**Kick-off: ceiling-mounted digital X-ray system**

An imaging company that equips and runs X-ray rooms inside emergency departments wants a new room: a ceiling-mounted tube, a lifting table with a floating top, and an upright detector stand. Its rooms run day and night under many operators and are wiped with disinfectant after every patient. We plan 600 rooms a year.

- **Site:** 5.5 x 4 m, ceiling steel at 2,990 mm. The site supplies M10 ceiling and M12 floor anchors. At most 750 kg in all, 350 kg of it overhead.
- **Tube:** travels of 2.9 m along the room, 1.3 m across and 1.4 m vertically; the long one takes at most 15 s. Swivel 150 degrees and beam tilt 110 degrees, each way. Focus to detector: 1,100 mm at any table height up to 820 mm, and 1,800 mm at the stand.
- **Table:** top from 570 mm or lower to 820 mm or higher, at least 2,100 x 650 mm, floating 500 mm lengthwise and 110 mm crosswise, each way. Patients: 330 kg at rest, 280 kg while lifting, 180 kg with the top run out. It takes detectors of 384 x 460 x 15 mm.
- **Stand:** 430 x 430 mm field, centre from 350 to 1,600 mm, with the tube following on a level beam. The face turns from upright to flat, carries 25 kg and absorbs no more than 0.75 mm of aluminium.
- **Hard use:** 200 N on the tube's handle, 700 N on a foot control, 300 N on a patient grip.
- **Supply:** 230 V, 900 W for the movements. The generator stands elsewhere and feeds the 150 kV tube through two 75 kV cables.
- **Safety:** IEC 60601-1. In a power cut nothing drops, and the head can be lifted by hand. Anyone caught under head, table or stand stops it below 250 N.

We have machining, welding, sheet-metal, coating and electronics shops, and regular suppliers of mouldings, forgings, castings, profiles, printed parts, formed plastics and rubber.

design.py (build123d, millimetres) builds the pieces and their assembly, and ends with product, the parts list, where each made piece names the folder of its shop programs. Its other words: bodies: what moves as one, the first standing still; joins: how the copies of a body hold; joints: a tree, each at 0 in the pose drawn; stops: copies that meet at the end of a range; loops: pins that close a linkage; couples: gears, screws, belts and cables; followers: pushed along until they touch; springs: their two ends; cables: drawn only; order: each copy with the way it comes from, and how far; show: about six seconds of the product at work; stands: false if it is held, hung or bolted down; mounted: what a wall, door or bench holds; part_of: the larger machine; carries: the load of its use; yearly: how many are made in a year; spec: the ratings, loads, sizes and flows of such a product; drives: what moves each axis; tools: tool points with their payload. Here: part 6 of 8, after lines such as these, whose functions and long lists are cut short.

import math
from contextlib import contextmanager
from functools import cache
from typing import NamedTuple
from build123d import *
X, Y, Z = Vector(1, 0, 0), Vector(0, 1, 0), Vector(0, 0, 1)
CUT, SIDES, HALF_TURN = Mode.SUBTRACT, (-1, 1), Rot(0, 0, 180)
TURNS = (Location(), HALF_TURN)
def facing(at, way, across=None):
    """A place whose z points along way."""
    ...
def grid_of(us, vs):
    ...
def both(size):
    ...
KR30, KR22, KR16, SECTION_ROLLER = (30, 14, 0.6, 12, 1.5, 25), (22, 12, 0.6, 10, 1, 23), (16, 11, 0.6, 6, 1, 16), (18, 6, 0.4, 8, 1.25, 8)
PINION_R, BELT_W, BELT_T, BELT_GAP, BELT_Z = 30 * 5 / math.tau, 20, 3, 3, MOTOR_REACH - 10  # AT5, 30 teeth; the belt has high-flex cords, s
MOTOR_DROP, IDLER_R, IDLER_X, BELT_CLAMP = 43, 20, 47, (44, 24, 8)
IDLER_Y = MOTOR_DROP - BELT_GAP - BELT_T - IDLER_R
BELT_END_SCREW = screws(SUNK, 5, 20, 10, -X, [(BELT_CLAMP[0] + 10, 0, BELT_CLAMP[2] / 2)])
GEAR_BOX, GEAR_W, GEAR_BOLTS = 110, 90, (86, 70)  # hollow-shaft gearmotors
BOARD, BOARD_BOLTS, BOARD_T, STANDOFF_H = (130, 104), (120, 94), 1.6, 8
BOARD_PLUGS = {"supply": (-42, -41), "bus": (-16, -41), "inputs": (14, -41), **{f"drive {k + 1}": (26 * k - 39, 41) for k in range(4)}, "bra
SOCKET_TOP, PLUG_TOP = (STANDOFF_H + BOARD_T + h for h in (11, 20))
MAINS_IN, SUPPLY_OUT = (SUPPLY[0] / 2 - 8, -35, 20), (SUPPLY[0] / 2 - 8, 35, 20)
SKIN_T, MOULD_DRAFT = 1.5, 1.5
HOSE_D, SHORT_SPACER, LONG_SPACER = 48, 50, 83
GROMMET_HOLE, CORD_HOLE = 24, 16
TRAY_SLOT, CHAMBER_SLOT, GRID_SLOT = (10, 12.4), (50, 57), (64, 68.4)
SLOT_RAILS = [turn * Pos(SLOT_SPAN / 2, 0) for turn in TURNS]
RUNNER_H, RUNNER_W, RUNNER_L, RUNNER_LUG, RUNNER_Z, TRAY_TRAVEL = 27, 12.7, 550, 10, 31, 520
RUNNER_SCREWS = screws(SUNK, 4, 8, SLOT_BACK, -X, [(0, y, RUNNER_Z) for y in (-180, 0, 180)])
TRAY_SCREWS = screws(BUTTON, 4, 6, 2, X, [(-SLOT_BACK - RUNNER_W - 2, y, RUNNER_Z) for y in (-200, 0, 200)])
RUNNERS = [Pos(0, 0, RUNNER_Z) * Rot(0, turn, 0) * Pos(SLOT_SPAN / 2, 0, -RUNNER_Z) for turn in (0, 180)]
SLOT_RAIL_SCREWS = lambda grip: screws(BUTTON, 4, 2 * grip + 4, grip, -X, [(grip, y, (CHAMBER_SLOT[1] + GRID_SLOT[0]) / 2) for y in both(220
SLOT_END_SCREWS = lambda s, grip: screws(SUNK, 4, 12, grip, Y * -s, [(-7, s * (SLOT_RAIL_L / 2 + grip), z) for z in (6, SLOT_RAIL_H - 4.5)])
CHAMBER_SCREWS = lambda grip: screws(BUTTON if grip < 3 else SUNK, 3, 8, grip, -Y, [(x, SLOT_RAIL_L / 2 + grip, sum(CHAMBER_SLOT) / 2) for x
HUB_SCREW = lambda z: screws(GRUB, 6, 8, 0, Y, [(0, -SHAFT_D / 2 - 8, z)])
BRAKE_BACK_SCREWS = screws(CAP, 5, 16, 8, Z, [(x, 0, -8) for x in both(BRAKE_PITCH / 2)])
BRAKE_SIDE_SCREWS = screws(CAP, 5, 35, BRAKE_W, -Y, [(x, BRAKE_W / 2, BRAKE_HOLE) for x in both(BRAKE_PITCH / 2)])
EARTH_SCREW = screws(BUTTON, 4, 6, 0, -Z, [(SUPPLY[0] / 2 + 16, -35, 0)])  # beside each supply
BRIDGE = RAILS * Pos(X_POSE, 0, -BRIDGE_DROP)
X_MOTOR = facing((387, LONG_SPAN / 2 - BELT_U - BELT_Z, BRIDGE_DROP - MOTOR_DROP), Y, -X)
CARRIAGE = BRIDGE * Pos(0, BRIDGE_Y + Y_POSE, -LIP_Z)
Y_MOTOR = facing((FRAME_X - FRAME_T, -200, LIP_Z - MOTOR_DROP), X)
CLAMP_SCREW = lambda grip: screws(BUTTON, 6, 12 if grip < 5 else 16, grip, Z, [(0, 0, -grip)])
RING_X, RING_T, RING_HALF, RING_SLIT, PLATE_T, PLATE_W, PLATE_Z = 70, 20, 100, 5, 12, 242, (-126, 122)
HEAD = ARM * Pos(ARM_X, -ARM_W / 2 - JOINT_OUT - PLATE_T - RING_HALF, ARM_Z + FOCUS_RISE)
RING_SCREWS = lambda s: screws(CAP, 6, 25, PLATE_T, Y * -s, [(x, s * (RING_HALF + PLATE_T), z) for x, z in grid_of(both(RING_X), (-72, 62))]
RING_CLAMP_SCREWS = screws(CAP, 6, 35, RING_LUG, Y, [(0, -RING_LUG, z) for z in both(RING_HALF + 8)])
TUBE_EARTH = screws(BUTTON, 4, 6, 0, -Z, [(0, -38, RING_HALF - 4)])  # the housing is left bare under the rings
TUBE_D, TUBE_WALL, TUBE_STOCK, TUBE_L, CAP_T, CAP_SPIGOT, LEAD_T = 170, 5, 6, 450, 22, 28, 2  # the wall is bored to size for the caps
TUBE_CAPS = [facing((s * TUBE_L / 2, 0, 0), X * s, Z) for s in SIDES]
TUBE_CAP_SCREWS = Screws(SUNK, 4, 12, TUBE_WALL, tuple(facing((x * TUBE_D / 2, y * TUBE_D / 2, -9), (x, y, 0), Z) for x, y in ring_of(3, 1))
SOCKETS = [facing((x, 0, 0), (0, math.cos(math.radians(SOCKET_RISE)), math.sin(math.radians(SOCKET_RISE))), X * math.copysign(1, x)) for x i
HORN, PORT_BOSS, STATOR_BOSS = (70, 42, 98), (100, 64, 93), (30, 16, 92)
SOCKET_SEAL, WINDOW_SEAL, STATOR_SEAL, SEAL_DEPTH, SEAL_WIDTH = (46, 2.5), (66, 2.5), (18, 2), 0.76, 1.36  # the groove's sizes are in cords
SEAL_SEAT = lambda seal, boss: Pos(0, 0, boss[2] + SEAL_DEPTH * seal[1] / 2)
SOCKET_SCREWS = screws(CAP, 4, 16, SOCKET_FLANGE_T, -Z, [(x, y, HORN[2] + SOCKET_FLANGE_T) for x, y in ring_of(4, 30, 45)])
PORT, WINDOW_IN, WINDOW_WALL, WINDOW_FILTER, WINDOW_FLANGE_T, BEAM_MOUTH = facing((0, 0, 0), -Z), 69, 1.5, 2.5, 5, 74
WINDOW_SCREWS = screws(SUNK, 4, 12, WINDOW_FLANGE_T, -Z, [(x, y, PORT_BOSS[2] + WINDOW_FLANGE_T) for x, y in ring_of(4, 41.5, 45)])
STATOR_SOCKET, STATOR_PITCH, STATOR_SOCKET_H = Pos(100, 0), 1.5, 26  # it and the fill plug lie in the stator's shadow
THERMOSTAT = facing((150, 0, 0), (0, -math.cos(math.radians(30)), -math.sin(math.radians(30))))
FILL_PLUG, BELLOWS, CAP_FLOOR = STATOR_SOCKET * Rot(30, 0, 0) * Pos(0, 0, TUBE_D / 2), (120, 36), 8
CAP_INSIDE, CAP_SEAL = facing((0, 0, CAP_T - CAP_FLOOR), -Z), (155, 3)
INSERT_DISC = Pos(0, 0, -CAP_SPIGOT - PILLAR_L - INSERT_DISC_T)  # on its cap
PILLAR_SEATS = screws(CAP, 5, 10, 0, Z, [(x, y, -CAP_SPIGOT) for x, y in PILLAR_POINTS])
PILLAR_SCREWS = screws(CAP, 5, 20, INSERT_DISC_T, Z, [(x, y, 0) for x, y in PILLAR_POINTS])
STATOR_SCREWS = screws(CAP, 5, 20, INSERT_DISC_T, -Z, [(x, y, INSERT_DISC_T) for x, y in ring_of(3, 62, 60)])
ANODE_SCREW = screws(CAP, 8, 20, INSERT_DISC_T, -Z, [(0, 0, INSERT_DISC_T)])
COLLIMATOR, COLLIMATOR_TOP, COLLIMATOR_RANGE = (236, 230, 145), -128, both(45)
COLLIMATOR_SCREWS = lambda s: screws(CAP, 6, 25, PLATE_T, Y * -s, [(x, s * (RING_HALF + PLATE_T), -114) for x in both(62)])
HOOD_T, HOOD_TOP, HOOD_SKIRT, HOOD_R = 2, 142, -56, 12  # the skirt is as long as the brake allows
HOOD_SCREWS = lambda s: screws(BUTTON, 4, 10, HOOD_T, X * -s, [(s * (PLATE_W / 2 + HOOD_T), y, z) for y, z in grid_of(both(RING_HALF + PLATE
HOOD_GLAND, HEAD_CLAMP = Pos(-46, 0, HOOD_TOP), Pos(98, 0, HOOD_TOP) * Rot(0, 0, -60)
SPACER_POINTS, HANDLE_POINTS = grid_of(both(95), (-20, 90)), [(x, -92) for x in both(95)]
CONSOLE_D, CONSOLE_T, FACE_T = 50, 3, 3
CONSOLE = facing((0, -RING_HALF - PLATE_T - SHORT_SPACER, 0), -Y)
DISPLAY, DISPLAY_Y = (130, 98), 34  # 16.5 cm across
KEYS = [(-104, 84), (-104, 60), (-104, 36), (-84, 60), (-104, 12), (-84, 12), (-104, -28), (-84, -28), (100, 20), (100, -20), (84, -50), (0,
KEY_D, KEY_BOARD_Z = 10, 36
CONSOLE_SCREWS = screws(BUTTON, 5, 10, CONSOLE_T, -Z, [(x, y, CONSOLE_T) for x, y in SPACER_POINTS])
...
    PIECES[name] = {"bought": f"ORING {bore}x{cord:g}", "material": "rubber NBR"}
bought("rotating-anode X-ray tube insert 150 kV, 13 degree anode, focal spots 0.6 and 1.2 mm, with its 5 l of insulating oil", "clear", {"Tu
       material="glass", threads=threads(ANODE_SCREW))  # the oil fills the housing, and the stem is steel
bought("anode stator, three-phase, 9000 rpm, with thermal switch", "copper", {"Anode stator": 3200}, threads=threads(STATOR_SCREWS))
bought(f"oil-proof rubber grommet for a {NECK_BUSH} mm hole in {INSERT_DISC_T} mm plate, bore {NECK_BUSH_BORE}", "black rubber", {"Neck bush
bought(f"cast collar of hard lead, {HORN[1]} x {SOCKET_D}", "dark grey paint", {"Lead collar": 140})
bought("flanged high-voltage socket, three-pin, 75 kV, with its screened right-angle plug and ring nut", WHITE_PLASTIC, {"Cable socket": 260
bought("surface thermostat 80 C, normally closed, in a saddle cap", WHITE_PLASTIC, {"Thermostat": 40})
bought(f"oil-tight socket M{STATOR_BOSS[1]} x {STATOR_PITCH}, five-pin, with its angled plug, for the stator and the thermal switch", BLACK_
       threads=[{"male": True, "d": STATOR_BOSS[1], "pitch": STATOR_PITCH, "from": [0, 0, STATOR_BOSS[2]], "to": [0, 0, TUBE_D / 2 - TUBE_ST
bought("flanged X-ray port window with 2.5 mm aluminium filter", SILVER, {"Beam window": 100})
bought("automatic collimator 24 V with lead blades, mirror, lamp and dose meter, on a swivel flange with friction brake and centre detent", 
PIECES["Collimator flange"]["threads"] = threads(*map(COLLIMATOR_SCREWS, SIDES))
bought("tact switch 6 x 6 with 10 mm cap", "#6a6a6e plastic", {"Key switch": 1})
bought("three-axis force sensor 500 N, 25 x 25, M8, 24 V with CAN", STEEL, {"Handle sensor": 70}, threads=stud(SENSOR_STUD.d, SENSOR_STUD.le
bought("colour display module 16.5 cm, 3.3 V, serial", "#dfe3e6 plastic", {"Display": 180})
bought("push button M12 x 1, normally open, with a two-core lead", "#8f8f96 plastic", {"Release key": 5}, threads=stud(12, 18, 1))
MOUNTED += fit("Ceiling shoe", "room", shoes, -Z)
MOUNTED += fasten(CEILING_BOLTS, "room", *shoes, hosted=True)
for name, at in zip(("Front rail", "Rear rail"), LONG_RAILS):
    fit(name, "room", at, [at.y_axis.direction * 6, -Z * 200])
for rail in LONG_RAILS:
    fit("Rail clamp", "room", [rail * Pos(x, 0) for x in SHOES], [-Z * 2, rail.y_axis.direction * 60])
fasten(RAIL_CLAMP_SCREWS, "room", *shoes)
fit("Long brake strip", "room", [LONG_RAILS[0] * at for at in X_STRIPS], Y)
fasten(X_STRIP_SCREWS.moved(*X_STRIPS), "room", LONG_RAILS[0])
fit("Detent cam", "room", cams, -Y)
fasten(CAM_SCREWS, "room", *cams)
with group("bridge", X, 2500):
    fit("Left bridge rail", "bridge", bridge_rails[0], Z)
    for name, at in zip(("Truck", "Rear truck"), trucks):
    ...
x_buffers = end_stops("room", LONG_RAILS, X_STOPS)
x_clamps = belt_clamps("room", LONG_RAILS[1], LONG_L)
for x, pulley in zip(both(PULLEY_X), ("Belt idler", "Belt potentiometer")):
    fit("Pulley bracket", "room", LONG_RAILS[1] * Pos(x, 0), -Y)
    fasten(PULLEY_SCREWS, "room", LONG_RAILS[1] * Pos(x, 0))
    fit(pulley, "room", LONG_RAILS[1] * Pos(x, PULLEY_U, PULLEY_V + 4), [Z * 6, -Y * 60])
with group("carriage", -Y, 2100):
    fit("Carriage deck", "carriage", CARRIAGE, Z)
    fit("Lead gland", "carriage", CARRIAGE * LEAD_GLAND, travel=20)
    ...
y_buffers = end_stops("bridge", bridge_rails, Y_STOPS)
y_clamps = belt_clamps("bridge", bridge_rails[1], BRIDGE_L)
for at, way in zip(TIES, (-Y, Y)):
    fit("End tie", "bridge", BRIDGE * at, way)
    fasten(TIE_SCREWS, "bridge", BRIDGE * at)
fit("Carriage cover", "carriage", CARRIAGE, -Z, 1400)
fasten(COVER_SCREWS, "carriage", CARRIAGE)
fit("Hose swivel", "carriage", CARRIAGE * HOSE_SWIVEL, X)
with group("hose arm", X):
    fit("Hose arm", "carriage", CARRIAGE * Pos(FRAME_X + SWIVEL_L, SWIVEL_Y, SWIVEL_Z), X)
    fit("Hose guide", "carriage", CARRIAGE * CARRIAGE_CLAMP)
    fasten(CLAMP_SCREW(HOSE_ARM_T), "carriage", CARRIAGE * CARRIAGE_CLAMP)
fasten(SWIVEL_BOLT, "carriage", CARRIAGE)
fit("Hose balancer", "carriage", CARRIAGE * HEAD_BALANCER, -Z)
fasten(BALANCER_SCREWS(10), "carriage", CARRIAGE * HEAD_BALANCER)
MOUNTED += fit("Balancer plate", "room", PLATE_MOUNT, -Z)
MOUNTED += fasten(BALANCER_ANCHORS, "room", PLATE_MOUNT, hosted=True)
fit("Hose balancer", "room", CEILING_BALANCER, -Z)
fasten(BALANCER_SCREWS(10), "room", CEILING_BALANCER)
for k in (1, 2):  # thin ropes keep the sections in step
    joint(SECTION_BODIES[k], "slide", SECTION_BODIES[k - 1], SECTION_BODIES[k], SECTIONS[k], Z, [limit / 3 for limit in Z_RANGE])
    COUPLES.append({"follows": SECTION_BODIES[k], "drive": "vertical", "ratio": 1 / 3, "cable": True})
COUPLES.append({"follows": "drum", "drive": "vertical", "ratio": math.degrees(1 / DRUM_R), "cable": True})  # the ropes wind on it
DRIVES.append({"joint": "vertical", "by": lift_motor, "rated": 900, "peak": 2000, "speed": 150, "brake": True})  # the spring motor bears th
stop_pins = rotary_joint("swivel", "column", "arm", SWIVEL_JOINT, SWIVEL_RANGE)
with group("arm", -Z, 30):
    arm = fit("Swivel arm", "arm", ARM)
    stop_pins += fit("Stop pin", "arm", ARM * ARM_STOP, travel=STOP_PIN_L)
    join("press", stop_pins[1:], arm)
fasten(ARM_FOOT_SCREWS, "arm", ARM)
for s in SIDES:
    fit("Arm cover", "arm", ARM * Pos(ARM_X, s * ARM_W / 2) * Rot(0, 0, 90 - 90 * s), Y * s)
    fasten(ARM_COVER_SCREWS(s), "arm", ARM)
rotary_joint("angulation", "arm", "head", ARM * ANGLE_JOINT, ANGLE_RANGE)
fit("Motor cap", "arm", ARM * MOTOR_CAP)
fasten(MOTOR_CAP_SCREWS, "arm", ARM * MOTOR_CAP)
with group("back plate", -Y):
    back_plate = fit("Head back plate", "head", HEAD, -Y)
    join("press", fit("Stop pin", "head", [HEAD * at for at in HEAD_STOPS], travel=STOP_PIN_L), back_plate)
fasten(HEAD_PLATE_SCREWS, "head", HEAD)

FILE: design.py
with group("tube", -Y, 200):
    housing = fit("Tube housing", "head", HEAD, Z)
    sockets, port, stator_socket = [HEAD * at for at in SOCKETS], HEAD * PORT, HEAD * STATOR_SOCKET
    horns = fit("Socket horn", "head", sockets)
    join("weld", horns + fit("Port boss", "head", port) + fit("Stator boss", "head", stator_socket), housing)
    join("glue", fit("Lead lining", "head", HEAD, X, TUBE_L), housing)  # it carries nothing but itself
    for s, at in ((1, HEAD * TUBE_CAPS[1]), (-1, HEAD * TUBE_CAPS[0])):
        with group("anode end" if s > 0 else "cathode end", X * s, TUBE_L):
            cap, seat = fit("Tube cap", "head", at, X * s), at * INSERT_DISC
            fit("Oil bellows", "head", at * CAP_INSIDE)
            join("glue", fit("Lead disc", "head", at, X * -s), cap)
            fit("Cap seal", "head", at * Pos(0, 0, -22), X * -s)
            fit("Insert pillar", "head", PILLAR_SEATS.moved(at).places)
            fit("Anode disc" if s > 0 else "Insert disc", "head", seat, X * -s)
            fasten(PILLAR_SCREWS, "head", seat)
            if s > 0:
                for name, pattern in (("Anode stator", STATOR_SCREWS), ("Tube insert", ANODE_SCREW)):
                    fit(name, "head", seat, -X, 150)
                    fasten(pattern, "head", seat)
            else:
                fit("Neck bush", "head", seat, travel=20)
        fasten(TUBE_CAP_SCREWS, "head", at)
    join("glue", fit("Lead collar", "head", sockets), horns)
    fit("Socket seal", "head", [at * SEAL_SEAT(SOCKET_SEAL, HORN) for at in sockets])
    for at in sockets:  # the short leads inside are drawn out through the horns, and plugged on before the sockets go home
        put(copies("Cable socket", "head", at) + copies("Cable plug", "head", at), at.z_axis.direction, 130)
    fasten(SOCKET_SCREWS, "head", *sockets)
    for name, at in (("Window seal", port * SEAL_SEAT(WINDOW_SEAL, PORT_BOSS)), ("Beam window", port), ("Stator seal", stator_socket * SEAL_SEAT(STATOR_SEAL, STATOR_BOSS)), ("Stator socket", stator_socket)):
        fit(name, "head", at, travel=40)
    fasten(WINDOW_SCREWS, "head", port)
    fit("Fill plug", "head", HEAD * FILL_PLUG, travel=20)
    join("glue", fit("Thermostat", "head", HEAD * THERMOSTAT), housing)
    rings = [HEAD * Pos(x, 0) for x in both(RING_X)]
    for name, way in (("Clamp ring", Y), ("Ring cap", -Y)):
        join("clamp", fit(name, "head", rings, way), housing)
    fasten(RING_CLAMP_SCREWS, "head", *rings)
    fasten(TUBE_EARTH, "head", rings[0])
fasten(RING_SCREWS(1), "head", HEAD)
collimator = put(copies("Collimator", "collimator", HEAD) + copies("Collimator flange", "head", HEAD), -Z)
joint("collimator", "hinge", "head", "collimator", HEAD, Z, COLLIMATOR_RANGE, holds_by=collimator)
ends("collimator", COLLIMATOR_RANGE, collimator, collimator)
fasten(COLLIMATOR_SCREWS(1), "head", HEAD)
console = HEAD * CONSOLE
handle_posts = [console * at for at in HANDLE_POSTS]
with group("front plate", -Y):
    fit("Head front plate", "head", HEAD, -Y)
    fit("Handle post", "head", handle_posts)
    fasten(HANDLE_POST_SCREW, "head", *handle_posts)
fasten(RING_SCREWS(-1), "head", HEAD)
fasten(COLLIMATOR_SCREWS(-1), "head", HEAD)
with group("hood", Z, 250):
    hood = fit("Head hood", "head", HEAD, Z)
    join("snap", fit("Hose gland", "head", HEAD * HOOD_GLAND), hood)
    fit("Hose clamp", "head", HEAD * HEAD_CLAMP)
    fasten(CLAMP_SCREW(HOOD_T), "head", HEAD * HEAD_CLAMP)
for s in SIDES:
    fasten(HOOD_SCREWS(s), "head", HEAD)
fit("Handle sensor", "head", [at * HANDLE_SENSOR for at in handle_posts], travel=30)
fit("Short spacer", "head", [console * Pos(x, y, -SHORT_SPACER) for x, y in SPACER_POINTS])
shell = fit("Console shell", "head", console)
fasten(CONSOLE_SCREWS, "head", console)
with group("key board", -Y):
    key_board = fit("Key board", "head", console * Pos(0, 0, KEY_BOARD_Z))
    join("solder", fit("Key switch", "head", [console * Pos(x, y, KEY_BOARD_Z + BOARD_T) for x, y in KEYS]), key_board)
fasten(KEY_BOARD_SCREWS, "head", console)
with group("console face", -Y):
    face = fit("Console face", "head", console * Pos(0, 0, CONSOLE_D))
    join("glue", fit("Display", "head", console * Pos(0, DISPLAY_Y, CONSOLE_D), Y), face)
join("glue", face, shell)  # by a foam tape, which is peeled to reach the key board
fit("Handle", "head", console * Pos(0, 0, HANDLE_Z))
fasten(HANDLE_SCREW, "head", *handle_posts)
fit("Release key", "head", [console * Pos(x, y, HANDLE_Z + HANDLE_T) for x, y in RELEASE_KEYS])
TOOLS.append({"on": collimator[0], "at": spot(HEAD, 0, 0, COLLIMATOR_TOP - COLLIMATOR[2]), "payload_kg": 2})  # filters and cones in the accessory rails


# ---- Table ----
made(S235, GREY, "Base plate", "Base track", "Pivot lug", "Clevis lug", "Pedal lug", "Pedal stop", "Corner post", "Outer tie", "Middle tie", "Inner tie")
made(S355, GREY, "Outer scissor arm", "Inner scissor arm")
made(S235, BLACK, "Lift deck", "Deck track", "Deck rib", "Roller post", "Detector track", "Cross tie")
made(C45, ZINC, "Thrust bar", "Pedal rod")
made(S235, ZINC, "Cover strap", "Top stop")
made(FERRITIC, STEEL, "Cross brake strip", "Top brake strip", "Detector brake strip")
made(DC01, DARK, "Front plinth", "Rear plinth", "Pedal panel")
made(DC01, WHITE, "Lower cover", "Middle cover", "Front apron", "Rear apron")
made(S235, "#77736f paint", "Pedal")
made("spring steel", "steel", "Pedal spring")
made("stainless spring steel 301", STEEL, "Slide race", "Edge race", "Track race")
made(ACETAL, BLACK_PLASTIC, "Skirt guide", "Skirt shoe")
made(AL6063, WHITE, "Cross slide")
made(AL6063, SILVER, "Detector hanger", "Grid pull")
made(AL6061, WHITE, "Edge rail", "Slide end", "Opposite slide end", "Right rail cap", "Left rail cap")
made(AL5052, WHITE, "Detector housing", "Detector bezel", "Detector tray", "Release bar")
made("phenolic laminate", "#e8cfa4 plastic", "Top skin")
made("phenolic laminate", BLACK_PLASTIC, "Detector lid")
made("foam", "#e8cfa4 plastic", "Top core")  # rigid PMI foam
made("PVC", "#c9ae86 plastic", "Top edging")
made("ABS", BLACK_PLASTIC, "Detector nest")
bought("wrapped plain bush 16 x 18 x 15, PTFE-lined", "bronze", {"Scissor bush": 6})
bought("shoulder screw ISO 7379 16 x 16, M12", "blackened steel", {"Shoulder screw": 72}, threads=stud(12, 14))
bought(f"shoulder screw ISO 7379 {HANG_D} x {HANG_L}, M6", "blackened steel", {"Hanger screw": 42}, threads=stud(HANG_SCREWS.d, HANG_SCREWS.length))
bought("linear actuator 24 V 250 W, 12 kN, stroke 280, push only (a spline frees its rod from the nut), self-locking screw with safety nut, CAN drive, potentiometer and limit switches",
       GREY, {"Lift actuator": 5200, "Lift actuator rod": 1300})
bought("load pin 12 x 70, M12, 20 kN, with amplifier, 24 V with CAN", STEEL, {"Clevis load pin": 100}, threads=stud(CLEVIS_BOLT.d, CLEVIS_BOLT.length, plain=CLEVIS_BOLT.grip - 2))
bought("inductive pedal switch 24 V, three-wire, NPN open collector, normally open", BLACK_PLASTIC, {"Pedal switch": 25})
bought("self-adhesive buffer block of cellular polyurethane 28 x 12 x 10, stroke 7, 4 J", "#d9cfa8 plastic", {"Slide bumper": 2}, material="rubber")
bought("self-adhesive rubber pad 26 x 12 x 4", "black rubber", {"Slide pad": 1.5}, material="rubber")
bought("emergency stop button 22 mm, snap-in, normally closed", "#c0281e plastic", {"Stop button": 30}, material="PA6")
bought("snap-in cord grip for a 16 mm hole", BLACK_PLASTIC, {"Cord grip": 2}, material="PA6")
bought("wireless flat-panel detector 350 x 430", "#d8d8da plastic", {"Wireless detector": 2800})
bought(f"three-part telescopic ball slide {RUNNER_H} x {RUNNER_W} x {RUNNER_L}, 25 kg a pair, with out-stop and a hold-in detent of 10 N", ZINC, {"Tray runner": 230, "Runner bar": 110})
PIECES["Tray runner"]["threads"], PIECES["Runner bar"]["threads"] = threads(RUNNER_SCREWS, past=0), threads(TRAY_SCREWS)
bought(f"rubber grommet for a {LOOM_HOLE} mm hole in {DECK_T} mm plate", "black rubber", {"Deck grommet": 1}, material="rubber")
bought("self-adhesive buffer block of cellular polyurethane 24 x 20 x 10, stroke 14, 10 J", "#d9cfa8 plastic", {"Top buffer": 3}, material="rubber")
PIECES["Thread insert"], PIECES["Spring pin"] = ({"bought": name} for name in (f"INSERT M4x{INSERT_L}", "ISO2338 6x10"))


def scissor(name, frame, arm, arm_y, ties, bushes):
    """Two arms welded to their ties, with their bushes and rollers."""
    arms = fit(arm, name, frame * Pos(0, -arm_y), -Y)
    tubes = [tube for tie, places in ties.items() for tube in fit(tie, name, [frame * Pos(x, 0) for x in places], Y)]
    arms += fit(arm, name, frame * Pos(0, arm_y), Y)
    for s, one in zip(SIDES, arms):
        join("weld", tubes, [one])
    for s, one in zip(SIDES, arms):
        join("press", fit("Scissor bush", name, [frame * Pos(x, s * arm_y) for x in bushes], Y * s, 30), [one])
    stud_rollers("Track roller", name, [frame * facing((ARM_L, s * (arm_y + ARM_T / 2), 0), Y * s) for s in SIDES], ARM_T)


def with_inserts(name, body, frame, pattern, way):
    """A plastic piece, with the brass inserts that its screws go into."""
    with group(f"{name.lower()} {len(AT.get(name, [])) + 1}", way):
        piece = fit(name, body, frame, way)
        join("press", fit("Thread insert", body, [frame * at for at in INSERTS(pattern)], travel=10), piece)  # they are set in hot
    return piece[0]


def track_races(body, frames, tracks):
    """Hard strips on both flanges of each track; frames lie in the middle of the tracks' openings."""
    for frame, track in zip(frames, tracks):
        join("glue", fit("Track race", body, [frame, frame * Rot(0, 180, 0)], frame.y_axis.direction, 25), [track])

# Base, scissor and actuator
with group("table base", Z):
    base = fit("Base plate", "room", TABLE, Z)
    track_y, middle = INNER_Y + ARM_T / 2 + 1 + TRACK[1], sum(BASE_TRACK_X) / 2
    tracks = [TABLE * Pos(middle, 0, BASE_T) * turn * Pos(0, -track_y) for turn in TURNS]
    welded = fit("Base track", "room", tracks, Z)
    welded += fit("Pivot lug", "room", [TABLE * Pos(PIVOT_X, s * (OUTER_Y - (SHOULDER_L + ARM_T) / 2), LOW_PIN) for s in SIDES], Z)
    welded += fit("Clevis lug", "room", [TABLE * Pos(CLEVIS[0], s * (CLEVIS_GAP + CLEVIS_T) / 2, CLEVIS[1]) for s in SIDES], Z)
    pedal_lugs = [TABLE * Pos(x, *PEDAL_HINGE) * Rot(0, 0, 90) for x in (*both(2 * PEDAL_PITCH + 4.3), *PEDAL_X)]
    welded += fit("Pedal lug", "room", pedal_lugs, Z)
    welded += fit("Corner post", "room", [TABLE * turn * Pos(x, SKIN_T - PLINTH[1]) for turn in TURNS for x in both(CORNER_X)], Z)
    pedal_stop = fit("Pedal stop", "room", TABLE, Z)
    join("weld", welded + pedal_stop, base)
    track_races("room", [at * Pos(0, 0, TRACK[0] / 2) for at in tracks], welded)
    power_supply("room", TABLE * TABLE_SUPPLY, BASE_T)
MOUNTED += base
fit("Pedal switch", "room", [TABLE * Pos(x, 0) for x in PEDAL_X], Z)
fasten(PEDAL_SWITCH_SCREWS, "room", *(TABLE * Pos(x, 0) for x in PEDAL_X))
pedal_springs = fit("Pedal spring", "room", [TABLE * Pos(x, PEDAL_SPRING_Y, SPRING_SEAT) for x in PEDAL_X], Z)
pedals = []
for k, x in enumerate(PEDAL_X):
    name, at = f"pedal {k + 1}", TABLE * Pos(x, *PEDAL_HINGE) * Rot(PEDAL_SLOPE, 0, 0)
    with group(name, Z):
        pedals += fit("Pedal", name, at, Z)
        join("press", fit("Spring pin", name, at * Pos(0, PEDAL_PIN_Y, PEDAL_RISE + PEDAL_T - 10)), pedals[-1:])
    joint(name, "hinge", "room", name, at, X, (0, PEDAL_TRAVEL))
    SPRINGS.append({"copy": pedal_springs[k], "from": ["room", spot(TABLE, x, PEDAL_SPRING_Y, SPRING_SEAT)], "to": [name, spot(TABLE, x, PEDAL_SPRING_Y, SPRING_SEAT + PEDAL_SPRING_L)]})
fit("Pedal rod", "room", TABLE * Pos(0, *PEDAL_HINGE), [X * 120, X * 600])
fasten(PEDAL_ROD_SCREW, "room", *pedal_lugs[:2])
with group("scissor", [X * 215, Z * 300]):
    with group("outer scissor", Z):
        scissor("outer scissor", OUTER_SCISSOR, "Outer scissor arm", OUTER_Y, {"Outer tie": OUTER_TIES, "Middle tie": MIDDLE_TIES}, (0, ARM_L / 2))
    with group("inner scissor", INNER_SCISSOR.x_axis.direction, ARM_L):
        scissor("inner scissor", INNER_SCISSOR, "Inner scissor arm", INNER_Y, {"Inner tie": INNER_TIES}, (0,))
    fit("Shoulder screw", "inner scissor", [INNER_SCISSOR * facing((ARM_L / 2, s * (INNER_Y + ARM_T / 2), 0), Y * s) for s in SIDES], travel=40)
fit("Shoulder screw", "room", [TABLE * facing((PIVOT_X, s * (OUTER_Y - SHOULDER_L / 2), LOW_PIN), Y * s) for s in SIDES], travel=40)
with group("actuator", ACTUATOR.z_axis.direction, 800):
    actuator = put(copies("Lift actuator", "actuator", ACTUATOR) + copies("Lift actuator rod", "actuator rod", ACTUATOR * Pos(0, 0, ACTUATOR_REACH.length)), Z)
    fit("Thrust bar", "inner scissor", INNER_SCISSOR * Pos(THRUST_AT, 0), Y, 130)
fasten(THRUST_SCREWS, "inner scissor", INNER_SCISSOR)
fit("Clevis load pin", "room", TABLE * CLEVIS_BOLT.places[0], [-Y * 74, Z * 40, -Y * 250])
nuts(CLEVIS_BOLT, "room", TABLE, "Lock nut")
plinths = []
for name, turn, way, guides in (("Front plinth", TURNS[0], [Z * 60, -Y * 250], SKIRT_GUIDES[0::3]), ("Rear plinth", TURNS[1], [Y * 250], SKIRT_GUIDES[1:3])):
    with group(name.lower(), way):
        plinths += fit(name, "room", TABLE * turn, Z)
        for at in guides:
            with_inserts("Skirt guide", "room", TABLE * at, GUIDE_SCREWS, at.x_axis.direction)
        fasten(GUIDE_SCREWS, "room", *(TABLE * at for at in guides))
        if turn is HALF_TURN:
            node_board("room", TABLE * TABLE_BOARD)
            join("snap", fit("Cord grip", "room", [TABLE * facing((x, PLINTH[1], CORD_Z), Y) for x in CORD_X], travel=20), plinths[1:])
            skirt_stops = fasten(SKIRT_STOP, "room", TABLE)
            fit("Nut M6", "room", [TABLE * at * Pos(0, 0, -SKIN_T) * Rot(180, 0, 0) for at in SKIRT_STOP.places], travel=20)
    fasten(PLINTH_SCREWS, "room", TABLE * turn)
fit("Pedal panel", "room", TABLE, Z)
fasten(PEDAL_PANEL_SCREWS, "room", TABLE)
for k, pedal in enumerate(pedals):
    ends(f"pedal {k + 1}", (0, PEDAL_TRAVEL), (pedal, plinths[0]), (pedal, pedal_stop[0]))

# Lift deck and covers
LIFT_RANGE = [height - TOP_POSE[2] for height in TOP_HEIGHTS]
with group("deck", [-X * 290, Z * 200]):
    deck = fit("Lift deck", "table deck", DECK, Z)
    tracks = [DECK * Pos(0, 0, -TRACK[0] / 2) * Rot(turn, 0, 0) * Pos(0, -DECK_TRACK_Y - TRACK[1]) for turn in (0, 180)]
    welded = fit("Deck track", "table deck", [at * Pos(0, 0, -TRACK[0] / 2) for at in tracks], -Z)
    join("weld", fit("Deck rib", "table deck", [DECK * Pos(0, y, -TRACK[0]) for y in both(DECK_TRACK_Y + TRACK[1] / 2)], -Z), welded[:2])
    welded += fit("Pivot lug", "table deck", [DECK * Pos(PIVOT_X, s * (INNER_Y - (SHOULDER_L + ARM_T) / 2), -PIN_RISE) * Rot(180, 0, 0) for s in SIDES], -Z)
    welded += fit("Roller post", "table deck", [DECK * at for at in ROLLER_POSTS], Z)
    bucky_tracks = [DECK * turn * Pos(0, BUCKY_TRACK_Y, DECK_T) for turn in TURNS]
    join("weld", welded + fit("Detector track", "table deck", bucky_tracks, Z), deck)
    track_races("table deck", [at * Pos(middle, 0) for at in tracks], welded)
    fit("Side roller", "table deck", [DECK * at * POST_GUIDE for at in ROLLER_POSTS], travel=30)
    cross_brakes = fit("Magnet brake", "table deck", [DECK * at for at in CROSS_BRAKES])
    fasten(BRAKE_BACK_SCREWS.moved(*CROSS_BRAKES), "table deck", DECK)
    slide_rollers = stud_rollers("Track roller", "table deck", [DECK * facing((s * POST_X, y, SLIDE_ROLLER_Z), X * s) for s in SIDES for y in both(SLIDE_ROLLER_Y)], POST_T)
    fit("Hanger screw", "table deck", HANG_SCREWS.moved(DECK).places, travel=30)
    fit("Deck grommet", "table deck", [DECK * Pos(x, LOOM_Y) for x in LOOM_X], travel=20)
fit("Shoulder screw", "table deck", [DECK * facing((PIVOT_X, s * (INNER_Y - SHOULDER_L / 2), -PIN_RISE), Y * s) for s in SIDES], travel=80)
skirt_shoes = [with_inserts("Skirt shoe", "table skirt", TABLE * turn, SHOE_SCREWS, turn.x_axis.direction) for turn in TURNS]
for turn in TURNS:
    fit("Lower cover", "table skirt", TABLE * turn, -turn.y_axis.direction, 250)
fasten(SHOE_SCREWS, "table skirt", *(TABLE * turn for turn in TURNS))
fit("Middle cover", "middle skirt", DECK, -Y, 250)
straps = fit("Cover strap", "middle skirt", [DECK * turn for turn in TURNS], Y, 250)
fit("Middle cover", "middle skirt", DECK * HALF_TURN, Y, 250)
fasten(STRAP_SCREWS, "middle skirt", *(DECK * turn for turn in TURNS))
joint("table lift", "slide", "room", "table deck", DECK, Z, LIFT_RANGE)  # the actuator's limit switches end the range
joint("outer scissor", "hinge", "room", "outer scissor", OUTER_SCISSOR, Y)
joint("inner scissor", "hinge", "table deck", "inner scissor", INNER_SCISSOR, Y)
joint("actuator", "hinge", "room", "actuator", ACTUATOR, Y)
joint("actuator rod", "slide", "actuator", "actuator rod", ACTUATOR, ACTUATOR.z_axis.direction)
LOOPS += [{"between": ["outer scissor", "inner scissor"], "at": spot(OUTER_SCISSOR, ARM_L / 2), "axis": list(Y)},
          {"between": ["table deck", "outer scissor"], "type": "slot", "at": spot(OUTER_SCISSOR, ARM_L), "axis": list(Y), "along": list(X)},
          {"between": ["room", "inner scissor"], "type": "slot", "at": spot(INNER_SCISSOR, ARM_L), "axis": list(Y), "along": list(X)},
          {"between": ["actuator rod", "inner scissor"], "at": spot(INNER_SCISSOR, THRUST_AT), "axis": list(Y)}]
# The actuator cannot pull, so the top sinks by its weight alone and can be lifted by hand. When anything under it takes 200 N off the clevis's load pin, it stops and rises again
DRIVES.append({"joint": "table lift", "by": actuator, "rated": 5600, "peak": 7000, "speed": 25, "brake": True})
joint("table skirt", "slide", "table deck", "table skirt", TABLE, Z, (0, DECK.position.Z - SKIRT_Z[1]))  # it hangs on the middle covers until it lands on its stops
FOLLOWERS.append({"joint": "table skirt", "between": [skirt_shoes[0], skirt_stops[1]], "toward": -1})
joint("middle skirt", "slide", "table deck", "middle skirt", DECK, Z, (0, HANG_L + 1 - STRAP_T))  # it rests on a foot with no more than its own weight
FOLLOWERS.append({"joint": "middle skirt", "between": [straps[0], skirt_shoes[0]], "toward": -1})

# Detector carriage
slots = BUCKY * BUCKY_SLOTS
bucky_rollers = []
for k, turn in enumerate(TURNS):
    with group(f"hanger {k + 1}", turn.y_axis.direction):
        fit("Detector hanger", "table detector", BUCKY * turn, Z)
        bucky_rollers += stud_rollers("Small roller", "table detector", [BUCKY * turn * at for at in HANGER_ROLLERS], HANGER[2])
        fit("Glide screw", "table detector", [BUCKY * turn * at for at in HANGER_GLIDES], travel=30)
bucky_strip = fit("Detector brake strip", "table deck", DECK, Y)
fasten(BUCKY_STRIP_SCREWS, "table deck", DECK, way=[Z * 120])
bucky_brake = fit("Magnet brake", "table detector", BUCKY * BUCKY_BRAKE, Y)
with group("detector housing", Z, 150):
    fit("Detector housing", "table detector", BUCKY, Z)
    fit("Release bar", "table detector", BUCKY, -Z)
    fasten(RELEASE_BAR_SCREWS, "table detector", BUCKY)
    fit("Thin grommet", "table detector", BUCKY * BUCKY_INLET, travel=20)
    rails, runners = [], []
    for k, (at, runner) in enumerate(zip(SLOT_RAILS, RUNNERS)):
        with group(f"slot rail {k + 1}", Z):
            rails += fit("Slot rail", "table detector", slots * at, Z)
            runners += put(copies("Tray runner", "table detector", slots * runner) + copies("Runner bar", "table tray", slots * runner), -at.x_axis.direction, 30)
            fasten(RUNNER_SCREWS, "table detector", slots * at)
    fasten(SLOT_RAIL_SCREWS(BUCKY_T), "table detector", *(slots * at for at in SLOT_RAILS))
fasten(HANGER_SCREWS, "table detector", *(BUCKY * turn for turn in TURNS), way=[Z * 120])
fasten(BRAKE_BACK_SCREWS, "table detector", BUCKY * BUCKY_BRAKE, way=[Z * 120])
tray = fit("Detector tray", "table tray", slots, Z)
join("glue", fit("Detector nest", "table tray", slots * Pos(0, 0, TRAY_SLOT[0] + 2), Z), tray)
fasten(TRAY_SCREWS, "table tray", *(slots * at for at in RUNNERS))
join("rests", fit("Wireless detector", "table tray", slots * Pos(0, 0, TRAY_SLOT[0] + 2), Z), tray)
fit("Exposure chamber", "table detector", slots, -Y, 550)
grid = fit("Grid", "table grid", slots, -Y, 600)
grid_catch("table grid", "table detector", slots, grid)
fasten(CHAMBER_SCREWS(BUCKY_T), "table detector", slots)
join("glue", fit("Detector lid", "table detector", slots, Z) * 2, rails)  # lid and nest lie on foam tape, which is drawn without thickness
fit("Detector bezel", "table detector", slots, -Y)
for s, at in zip(SIDES, SLOT_RAILS):
    fasten(SLOT_END_SCREWS(s, BEZEL_T), "table detector", slots * at)
fit("Release key", "table detector", BUCKY * BUCKY_KEY, travel=25)
bucky_buffers = fit("Buffer", "table deck", [bucky_tracks[0] * at for at in BUCKY_BUFFERS], travel=30)
join("glue", fit("Grid pull", "table grid", slots, -Y), grid)
joint("table detector", "slide", "table deck", "table detector", BUCKY, X, both(BUCKY_TRAVEL), holds_by=bucky_brake + bucky_strip)
ends("table detector", both(BUCKY_TRAVEL), *zip(bucky_rollers, bucky_buffers))
joint("table tray", "slide", "table detector", "table tray", slots, -Y, (0, TRAY_TRAVEL), holds_by=runners[:2])  # the detector clears the bezel at 476, or turned at 514
ends("table tray", (0, TRAY_TRAVEL), runners[:2], runners[:2])

# Cross slides and top
CROSS_RANGE, TOP_RANGE = [limit - TOP_POSE[1] for limit in both(CROSS_TRAVEL)], [limit - TOP_POSE[0] for limit in both(TOP_TRAVEL)]
cross_strips, top_rollers, slide_bumpers = [], [], []
for at, s in zip(SLIDES, (1, -1)):
    with group(f"cross slide {len(cross_strips) + 1}", X * s):
        slide = fit("Cross slide", "cross slide", CROSS * at, X * s)
        cross_strips += fit("Cross brake strip", "cross slide", CROSS * Pos(at.position), -Z)
        join("glue", cross_strips[-1:] + fit("Slide race", "cross slide", CROSS * at, X * -s), slide)
fit("Cross tie", "cross slide", CROSS, X, 1250)
fasten(CROSS_TIE_SCREWS, "cross slide", *(CROSS * slide for slide in SLIDES))
for x in both(SLIDE_X):
    for end, s in zip(SLIDE_ENDS, SIDES):
        at, hand = CROSS * Pos(x, 0) * end, math.copysign(1, -x * s)
        with group(f"slide end {len(slide_bumpers) + 1}", Y * s):
            plate = fit("Slide end" if hand > 0 else "Opposite slide end", "cross slide", at, Z)
            top_rollers += stud_rollers("Small roller", "cross slide", [at * place for place in TOP_ROLLERS(hand)], SLIDE_END_T)
            fit("Glide screw", "cross slide", at * TOP_GLIDE(hand), travel=30)
            if s < 0:
                join("glue", fit("Slide pad", "cross slide", at * Pos(0, -SLIDE_END_T / 2, SLIDE_Z[0]), -Z), plate)
            slide_bumpers += fit("Slide bumper", "cross slide", at * facing((math.copysign(SLIDE_W / 2 - 6, x * s), 0, SLIDE_ROLLER_Z), Y))
            join("glue", slide_bumpers[-1:], plate)
        fasten(SLIDE_END_SCREWS, "cross slide", at)
        if s > 0:
            top_brake = fit("Magnet brake", "cross slide", at * TOP_BRAKE, Y)
            fasten(BRAKE_SIDE_SCREWS, "cross slide", at * TOP_BRAKE)
aprons = [fit(name, "table deck", DECK * turn, [-Z * 5, -turn.y_axis.direction * 300]) for name, turn in zip(("Front apron", "Rear apron"), TURNS)]
stop_buttons = [DECK * turn * at for turn, at in zip(TURNS, STOP_BUTTONS)]
for at, panel in zip(stop_buttons, aprons):
    join("snap", fit("Stop button", "table deck", at), panel)
fasten(APRON_SCREWS, "table deck", *(DECK * turn for turn in TURNS))
with group("table top", X, 1900):
    core = fit("Top core", "table top", TOP, Z)
    skins = fit("Top skin", "table top", TOP * Pos(0, 0, PANEL_Z[0]), -Z) + fit("Top skin", "table top", TOP * Pos(0, 0, PANEL_Z[1] - PANEL_SKIN), Z)
    edge_rails = [fit("Edge rail", "table top", TOP * turn, turn.y_axis.direction)[0] for turn in TURNS]
    top_strip = fit("Top brake strip", "table top", TOP, -Z)
    join("glue", skins, core)
    for layer in skins + core:
        join("glue", edge_rails, [layer])
    for turn, rail in zip(TURNS, edge_rails):  # the lower race holds the top down when the patient is on its far end
        join("glue", fit("Edge race", "table top", [TOP * turn * Pos(0, 0, z) for z in (0, -KR22[0] - 0.4 - RACE[1])], -turn.y_axis.direction), [rail])
    join("glue", top_strip, edge_rails[:1])
top_buffers = []
for turn in TURNS:
    for s, name, stop in zip(SIDES, ("Left rail cap", "Right rail cap"), (TOP * turn * at for at in TOP_STOPS)):
        at, out = TOP * turn * Pos(s * (TOP_L / 2 - EDGE_CAP_T), 0), turn.x_axis.direction * s
        with group(f"top stop {len(top_buffers) + 1}", out):
            block_name = fit("Top stop", "table top", stop, Z)
            top_buffers += fit("Top buffer", "table top", stop * Pos(-s * (TOP_STOP[0] + TOP_BUFFER[0]) / 2, 0), -out)
            join("glue", top_buffers[-1:], block_name)
        fasten(TOP_STOP_SCREWS, "table top", stop)
        fit(name, "table top", at, out)
        fasten(edge_cap_screws(s), "table top", at)
    join("glue", fit("Top edging", "table top", TOP * turn * Pos(TOP_L / 2 - EDGE_CAP_T, 0), turn.x_axis.direction), core)
joint("top crosswise", "slide", "table deck", "cross slide", CROSS, Y, CROSS_RANGE, holds_by=cross_brakes[1:] + cross_strips[:1])
ends("top crosswise", CROSS_RANGE, (slide_rollers[1], slide_bumpers[1]), (slide_rollers[0], slide_bumpers[0]))
joint("top lengthwise", "slide", "cross slide", "table top", TOP, X, TOP_RANGE, holds_by=top_brake + top_strip)
ends("top lengthwise", TOP_RANGE, (top_rollers[6], top_buffers[1]), (top_rollers[2], top_buffers[0]))
CARRIES.append({"on": skins[1:], "newtons": 3680})  # a patient of 375 kg
TOOLS.append({"on": skins[1], "at": spot(TOP, -TOP_POSE[0], 0, PANEL_Z[1]), "payload_kg": 318})


# ---- Upright stand ----
made(S235, WHITE, "Stand foot", "Near cheek", "Far cheek", "Carriage tie", "Duct plate")
made(S235, ZINC, "Stand head", "Brake packer")
made(FERRITIC, STEEL, "Weight rod", "Stand brake strip")
made(S235, GREY, "Weight plate", "Weight core")
made(AL6063, WHITE, "Stand post")
made(AL6063, "#dededf paint", "Front strip")
made(DC01, WHITE, "Rear cover", "Upper arm wrap", "Lower arm wrap")
made(C45, "steel", "Tilt shaft")
made(S355, WHITE, "Tilt bracket")
made(AL5052, WHITE, "Detector box", "Far box side", "Near box side", "Store door", "Grid handle")
made(AL5052, SILVER, "Detector plate")
made("aluminium 6061-T4", BEIGE, "Patient grip")
made(ACETAL, BLACK_PLASTIC, "Weight glide")
made("ABS V0", WHITE_PLASTIC, "Stand cap", "Hose duct", "Keypad shell", "Keypad back", "Cap panel", "Arm collar")
made("ABS", BLACK_PLASTIC, "Grid thumb pad")
made("PC", "#e2c595 plastic", "Detector face")
made("PVC", "#e2c595 plastic", "Face ledge")
made("foam", "#e8cfa4 plastic", "Face core")  # rigid PMI foam
made("phenolic laminate", BLACK_PLASTIC, "Face liner")
bought(f"snap-in cord grip for a {CORD_HOLE} mm hole in {DUCT_PLATE_T} mm sheet", BLACK_PLASTIC, {"Long cord grip": 2}, material="PA6")
bought("eye bolt DIN 580 M8", ZINC, {"Eye bolt": 50}, threads=stud(8, 13))
bought("parallel key DIN 6885 A 8 x 7 x 70", "steel", {"Tilt key": 29})
bought(f"parallel key DIN 6885 A 8 x 7 x {BRACKET_KEY_L}", "steel", {"Bracket key": 13})
bought(f"emergency stop button 22 mm, snap-in for a {DUCT_WALL} mm wall, normally closed", "#c0281e plastic", {"Stand stop button": 30}, material="PA6")
bought("self-adhesive safety switch mat 264 x 200, 20 N, with end resistor", WHITE_PLASTIC, {"Switch mat": 270}, material="rubber")
bought(f"double-sided acrylic foam tape 50 x {PANEL_TAPE_T}", "#9a9ba0 plastic", {"Panel tape": 5}, material="foam")
bought("recessed finger cup 26 x 80, 20 deep", "#9a9ba0 plastic", {"Finger cup": 8}, material="ABS")
bought("brushless worm gear motor 24 V 90 W 2400:1, self-locking, with CAN drive, potentiometer and a socket for a hand key", BLACK, {"Tilt gearmotor": 4600, "Tilt gearmotor hub": 700})

PIECES["Tilt gearmotor"]["threads"], PIECES["Tilt gearmotor hub"]["threads"] = threads(TILT_MOTOR_SCREWS), threads(HUB_SCREW(GEAR_W + 7), past=0)
bought("flat-panel detector 430 x 430, 148 um, with one lead for 24 V, Gigabit Ethernet and the exposure signals", "#55555a paint", {"Fixed detector": 9000}, threads=threads(FIXED_DETECTOR_SCREWS))
bought("membrane keypad, 19 keys on two resistor ladders", "#f6efe2 plastic", {"Keypad": 35})

# Column and counterweight
STAND_RANGE = [height - CENTRE_POSE for height in CENTRE_HEIGHTS]
posts = [STAND * at for at in POSTS]
with group("stand column", Z):
    foot = fit("Stand foot", "room", STAND, Z)
    post_names = fit("Stand post", "room", posts, Z)
    fit("Front strip", "room", STAND, Z)
    fit("Weight rod", "room", [STAND * Pos(x, y) for x, y in ROD_POINTS], Z)
    for pattern in (POST_SCREWS, STRIP_SCREWS, ROD_SCREWS):
        fasten(pattern(-1), "room", STAND)
    fit("Belt clamp", "room", STAND * STAND_CLAMPS[0], -Y)
    fasten(BELT_END_SCREW, "room", STAND * STAND_CLAMPS[0])
    join("glue", fit("Stand brake strip", "room", STAND * Pos(BRAKE_X, -RECESS_Y), Y), post_names[1:])
    stand_buffers = fit("Buffer", "room", [posts[0] * POST_BUFFERS[0], posts[1] * POST_BUFFERS[1]], travel=12)
MOUNTED += foot
with group("counterweight", Z, 1700):
    fit("Weight core", "counterweight", COUNTERWEIGHT, X)
    for k, s in grid_of((0.5, 1.5), SIDES):
        fit("Weight plate", "counterweight", COUNTERWEIGHT * Pos(s * (WEIGHT_CORE / 2 + k * WEIGHT[0]), 0), X * s)
    bolt(WEIGHT_BOLTS, "counterweight", COUNTERWEIGHT, "Lock nut")
    fit("Eye bolt", "counterweight", COUNTERWEIGHT * Pos(0, 0, WEIGHT[2]))
    for s in SIDES:
        fit("Weight glide", "counterweight", COUNTERWEIGHT * Pos(0, 0, WEIGHT[2] * (s > 0)) * Rot(90 + 90 * s, 0, 0), Z * s)
        fasten(GLIDE_SCREWS(s), "counterweight", COUNTERWEIGHT)

# Carriage
with group("stand carriage", Z, 750):
    cheeks = fit("Far cheek", "stand carriage", LIFT, Y)
    ties = fit("Carriage tie", "stand carriage", [LIFT * Pos(x, 0, z) for x, z in CARRIAGE_TIES], -Y)
    cheeks += fit("Near cheek", "stand carriage", LIFT, -Y)
    for one in cheeks:
        join("weld", ties, [one])
    fit("Eye bolt", "stand carriage", LIFT * Pos(CARRIAGE_TIES[0][0], 0, CHEEK_Z[1]))
    stand_rollers = stud_rollers("Track roller", "stand carriage", [LIFT * facing((STAND_ROLLER_X, s * (CHEEK_Y + CHEEK_T), z), Y * s) for s in (1, -1) for z in STAND_ROLLER_Z], CHEEK_T)
    travel_drive("stand lift", "stand carriage", LIFT * STAND_MOTOR, CHEEK_T, Z, 150)
    for s, one in zip((1, -1), cheeks):
        fit("Glide screw", "stand carriage", [LIFT * at for at in STAND_GLIDES(s)], travel=30)
        join("glue", fit("Arm collar", "stand carriage", LIFT * Pos(0, s * (CHEEK_Y + CHEEK_T + ARM_COLLAR_T / 2)), Y * s), [one])
    wire_sensor("stand carriage", LIFT * LIFT_SENSOR, CHEEK_T)
    for name in ("Brake packer", "Magnet brake"):
        fit(name, "stand carriage", [LIFT * at for at in STAND_BRAKES])
    fasten(STAND_BRAKE_SCREWS.moved(*STAND_BRAKES), "stand carriage", LIFT)
    tilt_motor = put(copies("Tilt gearmotor", "stand carriage", LIFT * TILT_MOTOR) + copies("Tilt gearmotor hub", "stand detector", LIFT * TILT_MOTOR * HALF_TURN), X, 300)
    fasten(TILT_MOTOR_SCREWS, "stand carriage", LIFT * TILT_MOTOR)
    with group("tilt shaft", Y, 300):
        fit("Tilt shaft", "stand detector", LIFT * TILT_SHAFT, Y)
        fit("Tilt key", "stand detector", LIFT * TILT_SHAFT * Pos(0, 0, TILT_KEYS[0][0]), -Z)
    fasten(HUB_SCREW(GEAR_W + 7), "stand detector", LIFT * TILT_MOTOR * HALF_TURN)
    for at in TILT_BEARINGS:
        flange_bearing("stand carriage", "stand detector", LIFT * at)
    wraps = fit("Lower arm wrap", "stand carriage", LIFT, -Z), fit("Upper arm wrap", "stand carriage", LIFT, [X * 10, Z * 100])
    for s in SIDES:
        fasten(WRAP_SCREWS(s), "stand carriage", LIFT)
    join("snap", fit("Hose gland", "stand carriage", LIFT * facing(ARM_GLAND, -Z)), wraps[0])
    join("glue", fit("Switch mat", "stand carriage", LIFT, Z), wraps[1])
    fit("Thin grommet", "stand carriage", LIFT * facing((*WRAP_INLET, STAND_ARM_Z[0] + SKIN_T), -Z), travel=20)
for post, at, s in ((posts[0], POST_BUFFERS[1], -1), (posts[1], POST_BUFFERS[0], 1)):
    stand_buffers += fit("Buffer", "room", post * at, [Y * 9 * s, Z * 100])
with group("stand head", Z):
    fit("Stand head", "room", STAND, Z)
    fit("Belt clamp", "room", STAND * STAND_CLAMPS[1], -Z)
    fasten(BELT_END_SCREW, "room", STAND * STAND_CLAMPS[1])
for pattern in (POST_SCREWS, STRIP_SCREWS, ROD_SCREWS):
    fasten(pattern(1), "room", STAND)
sheave("stand sheave", "room", STAND * STAND_SHEAVE, "stand lift", -1)
fit("Rear cover", "room", posts, -X)
fasten(REAR_SCREWS, "room", posts[1])
fasten(REAR_SCREWS._replace(places=REAR_SCREWS.places[:2]), "room", posts[0])
stand_cap = fit("Stand cap", "room", STAND, Z, 140)
fasten(STAND_CAP_SCREWS, "room", STAND)
panel_tape = fit("Panel tape", "room", STAND * CAP_PANEL, X)
join("glue", panel_tape, stand_cap)
join("glue", fit("Cap panel", "room", STAND * CAP_PANEL * Pos(PANEL_TAPE_T, 0), X), panel_tape)
duct = STAND * HOSE_DUCT
with group("hose duct", -X, 200):
    duct_plate = fit("Duct plate", "room", duct, X)
    join("snap", fit("Long cord grip", "room", [duct * facing((x, y, -DUCT_PLATE_T), -Z) for x, y in DUCT_INLETS], travel=20), duct_plate)
    power_supply("room", duct * DUCT_SUPPLY, DUCT_PLATE_T)
    node_board("room", duct * DUCT_BOARD)
    fit("Long spacer", "room", [duct * Pos(x, y) for x, y in DUCT_SPACERS])
    duct_cover = fit("Hose duct", "room", duct)
    join("snap", fit("Stand stop button", "room", duct * DUCT_STOP), duct_cover)
    fasten(DUCT_SCREWS, "room", duct)
fasten(DUCT_PLATE_SCREWS, "room", STAND)
joint("stand lift", "slide", "room", "stand carriage", LIFT, Z, STAND_RANGE)
ends("stand lift", STAND_RANGE, (stand_rollers[0], stand_buffers[0]), (stand_rollers[1], stand_buffers[2]))
joint("counterweight", "slide", "room", "counterweight", COUNTERWEIGHT, Z, [-limit for limit in STAND_RANGE[::-1]])
COUPLES.append({"follows": "counterweight", "drive": "stand lift", "ratio": -1, "cable": True})

# Detector
fit("Bracket key", "stand detector", [LIFT * TILT_SHAFT * Pos(0, 0, y) for y, _ in TILT_KEYS[1:]], -Z, 30)
brackets, slots = [PANEL * Pos(0, y) for y in both(BRACKET_Y)], PANEL * PANEL_SLOTS
for s, at in zip(SIDES, brackets):
    fit("Tilt bracket", "stand detector", at, Y * s, 40)
fasten(BRACKET_GRUB, "stand detector", *brackets)
fit("Detector box", "stand detector", PANEL, X)
fit("Grommet", "stand detector", PANEL * facing((PANEL_BACK, *PANEL_INLET), X), travel=20)
fasten(BRACKET_SCREWS, "stand detector", *brackets)
for s, at in zip(SIDES, KEYPADS):
    grip = PANEL * Pos(0, s * GRIP_Y)
    fit("Patient grip", "stand detector", grip, Y * s)
    fasten(GRIP_END_SCREW, "stand detector", grip)
    bolt(GRIP_SCREW, "stand detector", grip)
    with group(f"keypad {s + 2}", Y * s):
        shell = fit("Keypad shell", "stand detector", PANEL * at, Z)
        join("glue", fit("Keypad", "stand detector", PANEL * facing(at.position, Y * s, X * -s)), shell)
    bolt(KEYPAD_SCREWS(s), "stand detector", PANEL)
    join("glue", fit("Keypad back", "stand detector", PANEL * at, travel=20), shell)  # by a foam tape, which is peeled to reach the nuts
fit("Slot rail", "stand detector", [slots * at for at in SLOT_RAILS], X, 120)
fasten(SLOT_RAIL_SCREWS(PANEL_T), "stand detector", *(slots * at for at in SLOT_RAILS))
with group("fixed detector", Y, 600):
    fit("Detector plate", "stand detector", slots, X)
    fit("Thin grommet", "stand detector", slots * Pos(*PLATE_INLET, TRAY_SLOT[0]), travel=20)
    fit("Fixed detector", "stand detector", slots)
    fasten(FIXED_DETECTOR_SCREWS, "stand detector", slots)
fit("Exposure chamber", "stand detector", slots, Y, 560)
for s, name in zip(SIDES, ("Near box side", "Far box side")):
    fit(name, "stand detector", PANEL, Y * s)
    for turn, at in zip((1, -1), SLOT_RAILS):
        fasten(SLOT_END_SCREWS(s * turn, PANEL_T), "stand detector", slots * at)
fasten(CHAMBER_SCREWS(PANEL_T), "stand detector", slots)
fit("Store door", "stand detector", PANEL, -Y)
fasten(DOOR_SCREWS, "stand detector", PANEL)
with group("stand grid", -Y, 600):
    grid = fit("Grid", "stand grid", slots, X)
    grid_handle = fit("Grid handle", "stand grid", PANEL, -Y)
    join("glue", grid_handle, grid)
    join("glue", fit("Finger cup", "stand grid", [PANEL * Pos(0, 0, z) for z in CUP_Z], -Y), grid_handle)
grid_catch("stand grid", "stand detector", slots, grid)
with group("detector face", X):  # a sandwich, which bears on the slot rails when the patient leans on it
    face, core, liner = (fit(name, "stand detector", PANEL * DETECTOR_FACE, -X) for name in ("Detector face", "Face core", "Face liner"))
    join("glue", face + liner, core)
for s in SIDES:
    fasten(FACE_SCREWS(s), "stand detector", PANEL)
join("glue", fit("Face ledge", "stand detector", PANEL * Pos(PANEL_FACE - MARK_DEPTH, 0, LEDGE_Z), X), face)
join("glue", fit("Grid thumb pad", "stand grid", PANEL, -Y), grid_handle)
# The controller turns the detector only while its centre is above 410, where face and grips clear the floor. From lower down it raises it there first, and lowers it again once it is flat or upright; at other tilts it stays above 410
# The switch mat stops and reverses the tilt, and so does 30 N m more than the detector's weight asks; the lift, being balanced, is stopped by its motor's current at 200 N
joint("stand tilt", "hinge", "stand carriage", "stand detector", PANEL, -Y, TILT_RANGE)  # the drive ends the range by its potentiometer
DRIVES.append({"joint": "stand tilt", "by": tilt_motor, "rated": 200, "peak": 350, "speed": 7, "brake": True})
TOOLS.append({"on": face[0], "at": spot(PANEL, PANEL_FACE), "payload_kg": 30})


# The generator and the room's controller stand in their own cabinet. Each machine takes 230 V, a CAN pair and the stop loop from it.
# Rails: three supplies (bridge, table, stand) give 24 V, 20 A each; a node board makes 3.3 V of it for its controller, and fuses every plug that it feeds.
# The bridge's supply serves five motors, which are balanced or run level, and never need their full ratings together.
# Every node board takes the CAN pair and the stop loop at its bus plug; the three stop buttons lie in series and open the loop of all four.
# The loop feeds the two relays through which drives and brakes get their 24 V, so a stop cuts the drives and lets every brake fall in.
# A motor runs only while its key or pedal is held.
# The inputs plug gives each of its four inputs 24 V and ground; the inductive switches pull their inputs to ground.
# Bridge board: drive 1, the longitudinal motor (150 W); brake 1, its rail brake; inputs, the detent switch. The belt potentiometer is read by the cabinet.
# Carriage board, fed through the rear hose: drives 1 to 3, the transverse (150 W), lift (200 W) and swivel (60 W) motors; drive 4, through the long hose,
#   the angulation motor (60 W), the collimator, the key board and the handle's sensors; brake 1, the transverse rail brake; inputs, the wire sensor and the sheave's load pin.
# Table board: drive 1, the actuator (250 W); drive 2, its load pin; drive 4, the exposure chamber; brake 1, the top's four brakes; brake 2, through its key, the detector's brake;
#   inputs, the four pedals; bus, two stop buttons.
# Stand board: drives 1 and 2, the lift (150 W) and tilt (90 W) motors; drive 4, the exposure chamber; brake 1, the three rail brakes;
#   inputs, the two keypads in parallel, the wire sensor and the switch mat; bus, a stop button.
# The stand's detector has a lead of its own from the cabinet, past board and stop relay: 24 V, Gigabit Ethernet for the images, and the exposure signals.
# Each motor has its own driver and position sensor, on the CAN pair in its lead.
# The tube's two high-voltage cables, its stator lead and the two-core lead of its thermostat run from the generator through all three hoses.
ROOM, ROPE, LEAD, MAINS, EARTH, HOSE = Location(), "steel", "black rubber", "#77777c plastic", "#9bb82e plastic", WHITE_PLASTIC


def plug(body, board, name, rise=25):
    return body, board, (*BOARD_PLUGS[name], SOCKET_TOP), (*BOARD_PLUGS[name], PLUG_TOP + rise)


def terminal(body, supply, point):
    return body, supply, (point[0] + 8, point[1], point[2] + 22), point


def mains(body, supply, *way):
    """The mains lead along its way to a supply, and the earth wire from there to its stud."""
    cable(8, MAINS, *way, terminal(body, supply, MAINS_IN))
    (x, y, z), stud_x = MAINS_IN, EARTH_SCREW.places[0].position.X
    cable(2.5, EARTH, (body, supply, (x, y + 12, z), (x + 8, y + 12, z + 12), (stud_x, y + 4, z), (stud_x, y, 2)))


def arc_over(radius, *angles):
    return [(radius * math.cos(math.radians(a)), radius * math.sin(math.radians(a))) for a in angles]


def drive_belt(name, body, motor, host, clamps):
    """From one clamp round idler, pinion and idler to the other."""
    first, last = ((host, clamp, (2, 0, BELT_GAP + BELT_T / 2)) for clamp in sorted(clamps, key=lambda clamp: (motor.inverse() * clamp).position.X))
    idler = [(x - IDLER_X, y + IDLER_Y, BELT_Z) for x, y in arc_over(IDLER_R + BELT_T / 2, 90, 60, 30, 5)]
    wrap = [(x, y, BELT_Z) for x, y in arc_over(PINION_R, *range(185, 356, 34))]
    cable(BELT_T, LEAD, first, (body, motor, *idler), (f"{name} pinion", motor, *wrap), (body, motor, *((-x, y, z) for x, y, z in idler[::-1])), last)


drive_belt("longitudinal", "bridge", BRIDGE * X_MOTOR, "room", x_clamps)
drive_belt("transverse", "carriage", CARRIAGE * Y_MOTOR, "bridge", y_clamps)
drive_belt("stand lift", "stand carriage", LIFT * STAND_MOTOR, "room", [STAND * at for at in STAND_CLAMPS])

# Load ropes and safety ropes, and the ropes that keep the sections in step. Their swaged stops and ferrules are left off
WRAP = range(5 * 360 - 25, 184, -30)  # nearly two turns stay on the drum when the column is right out
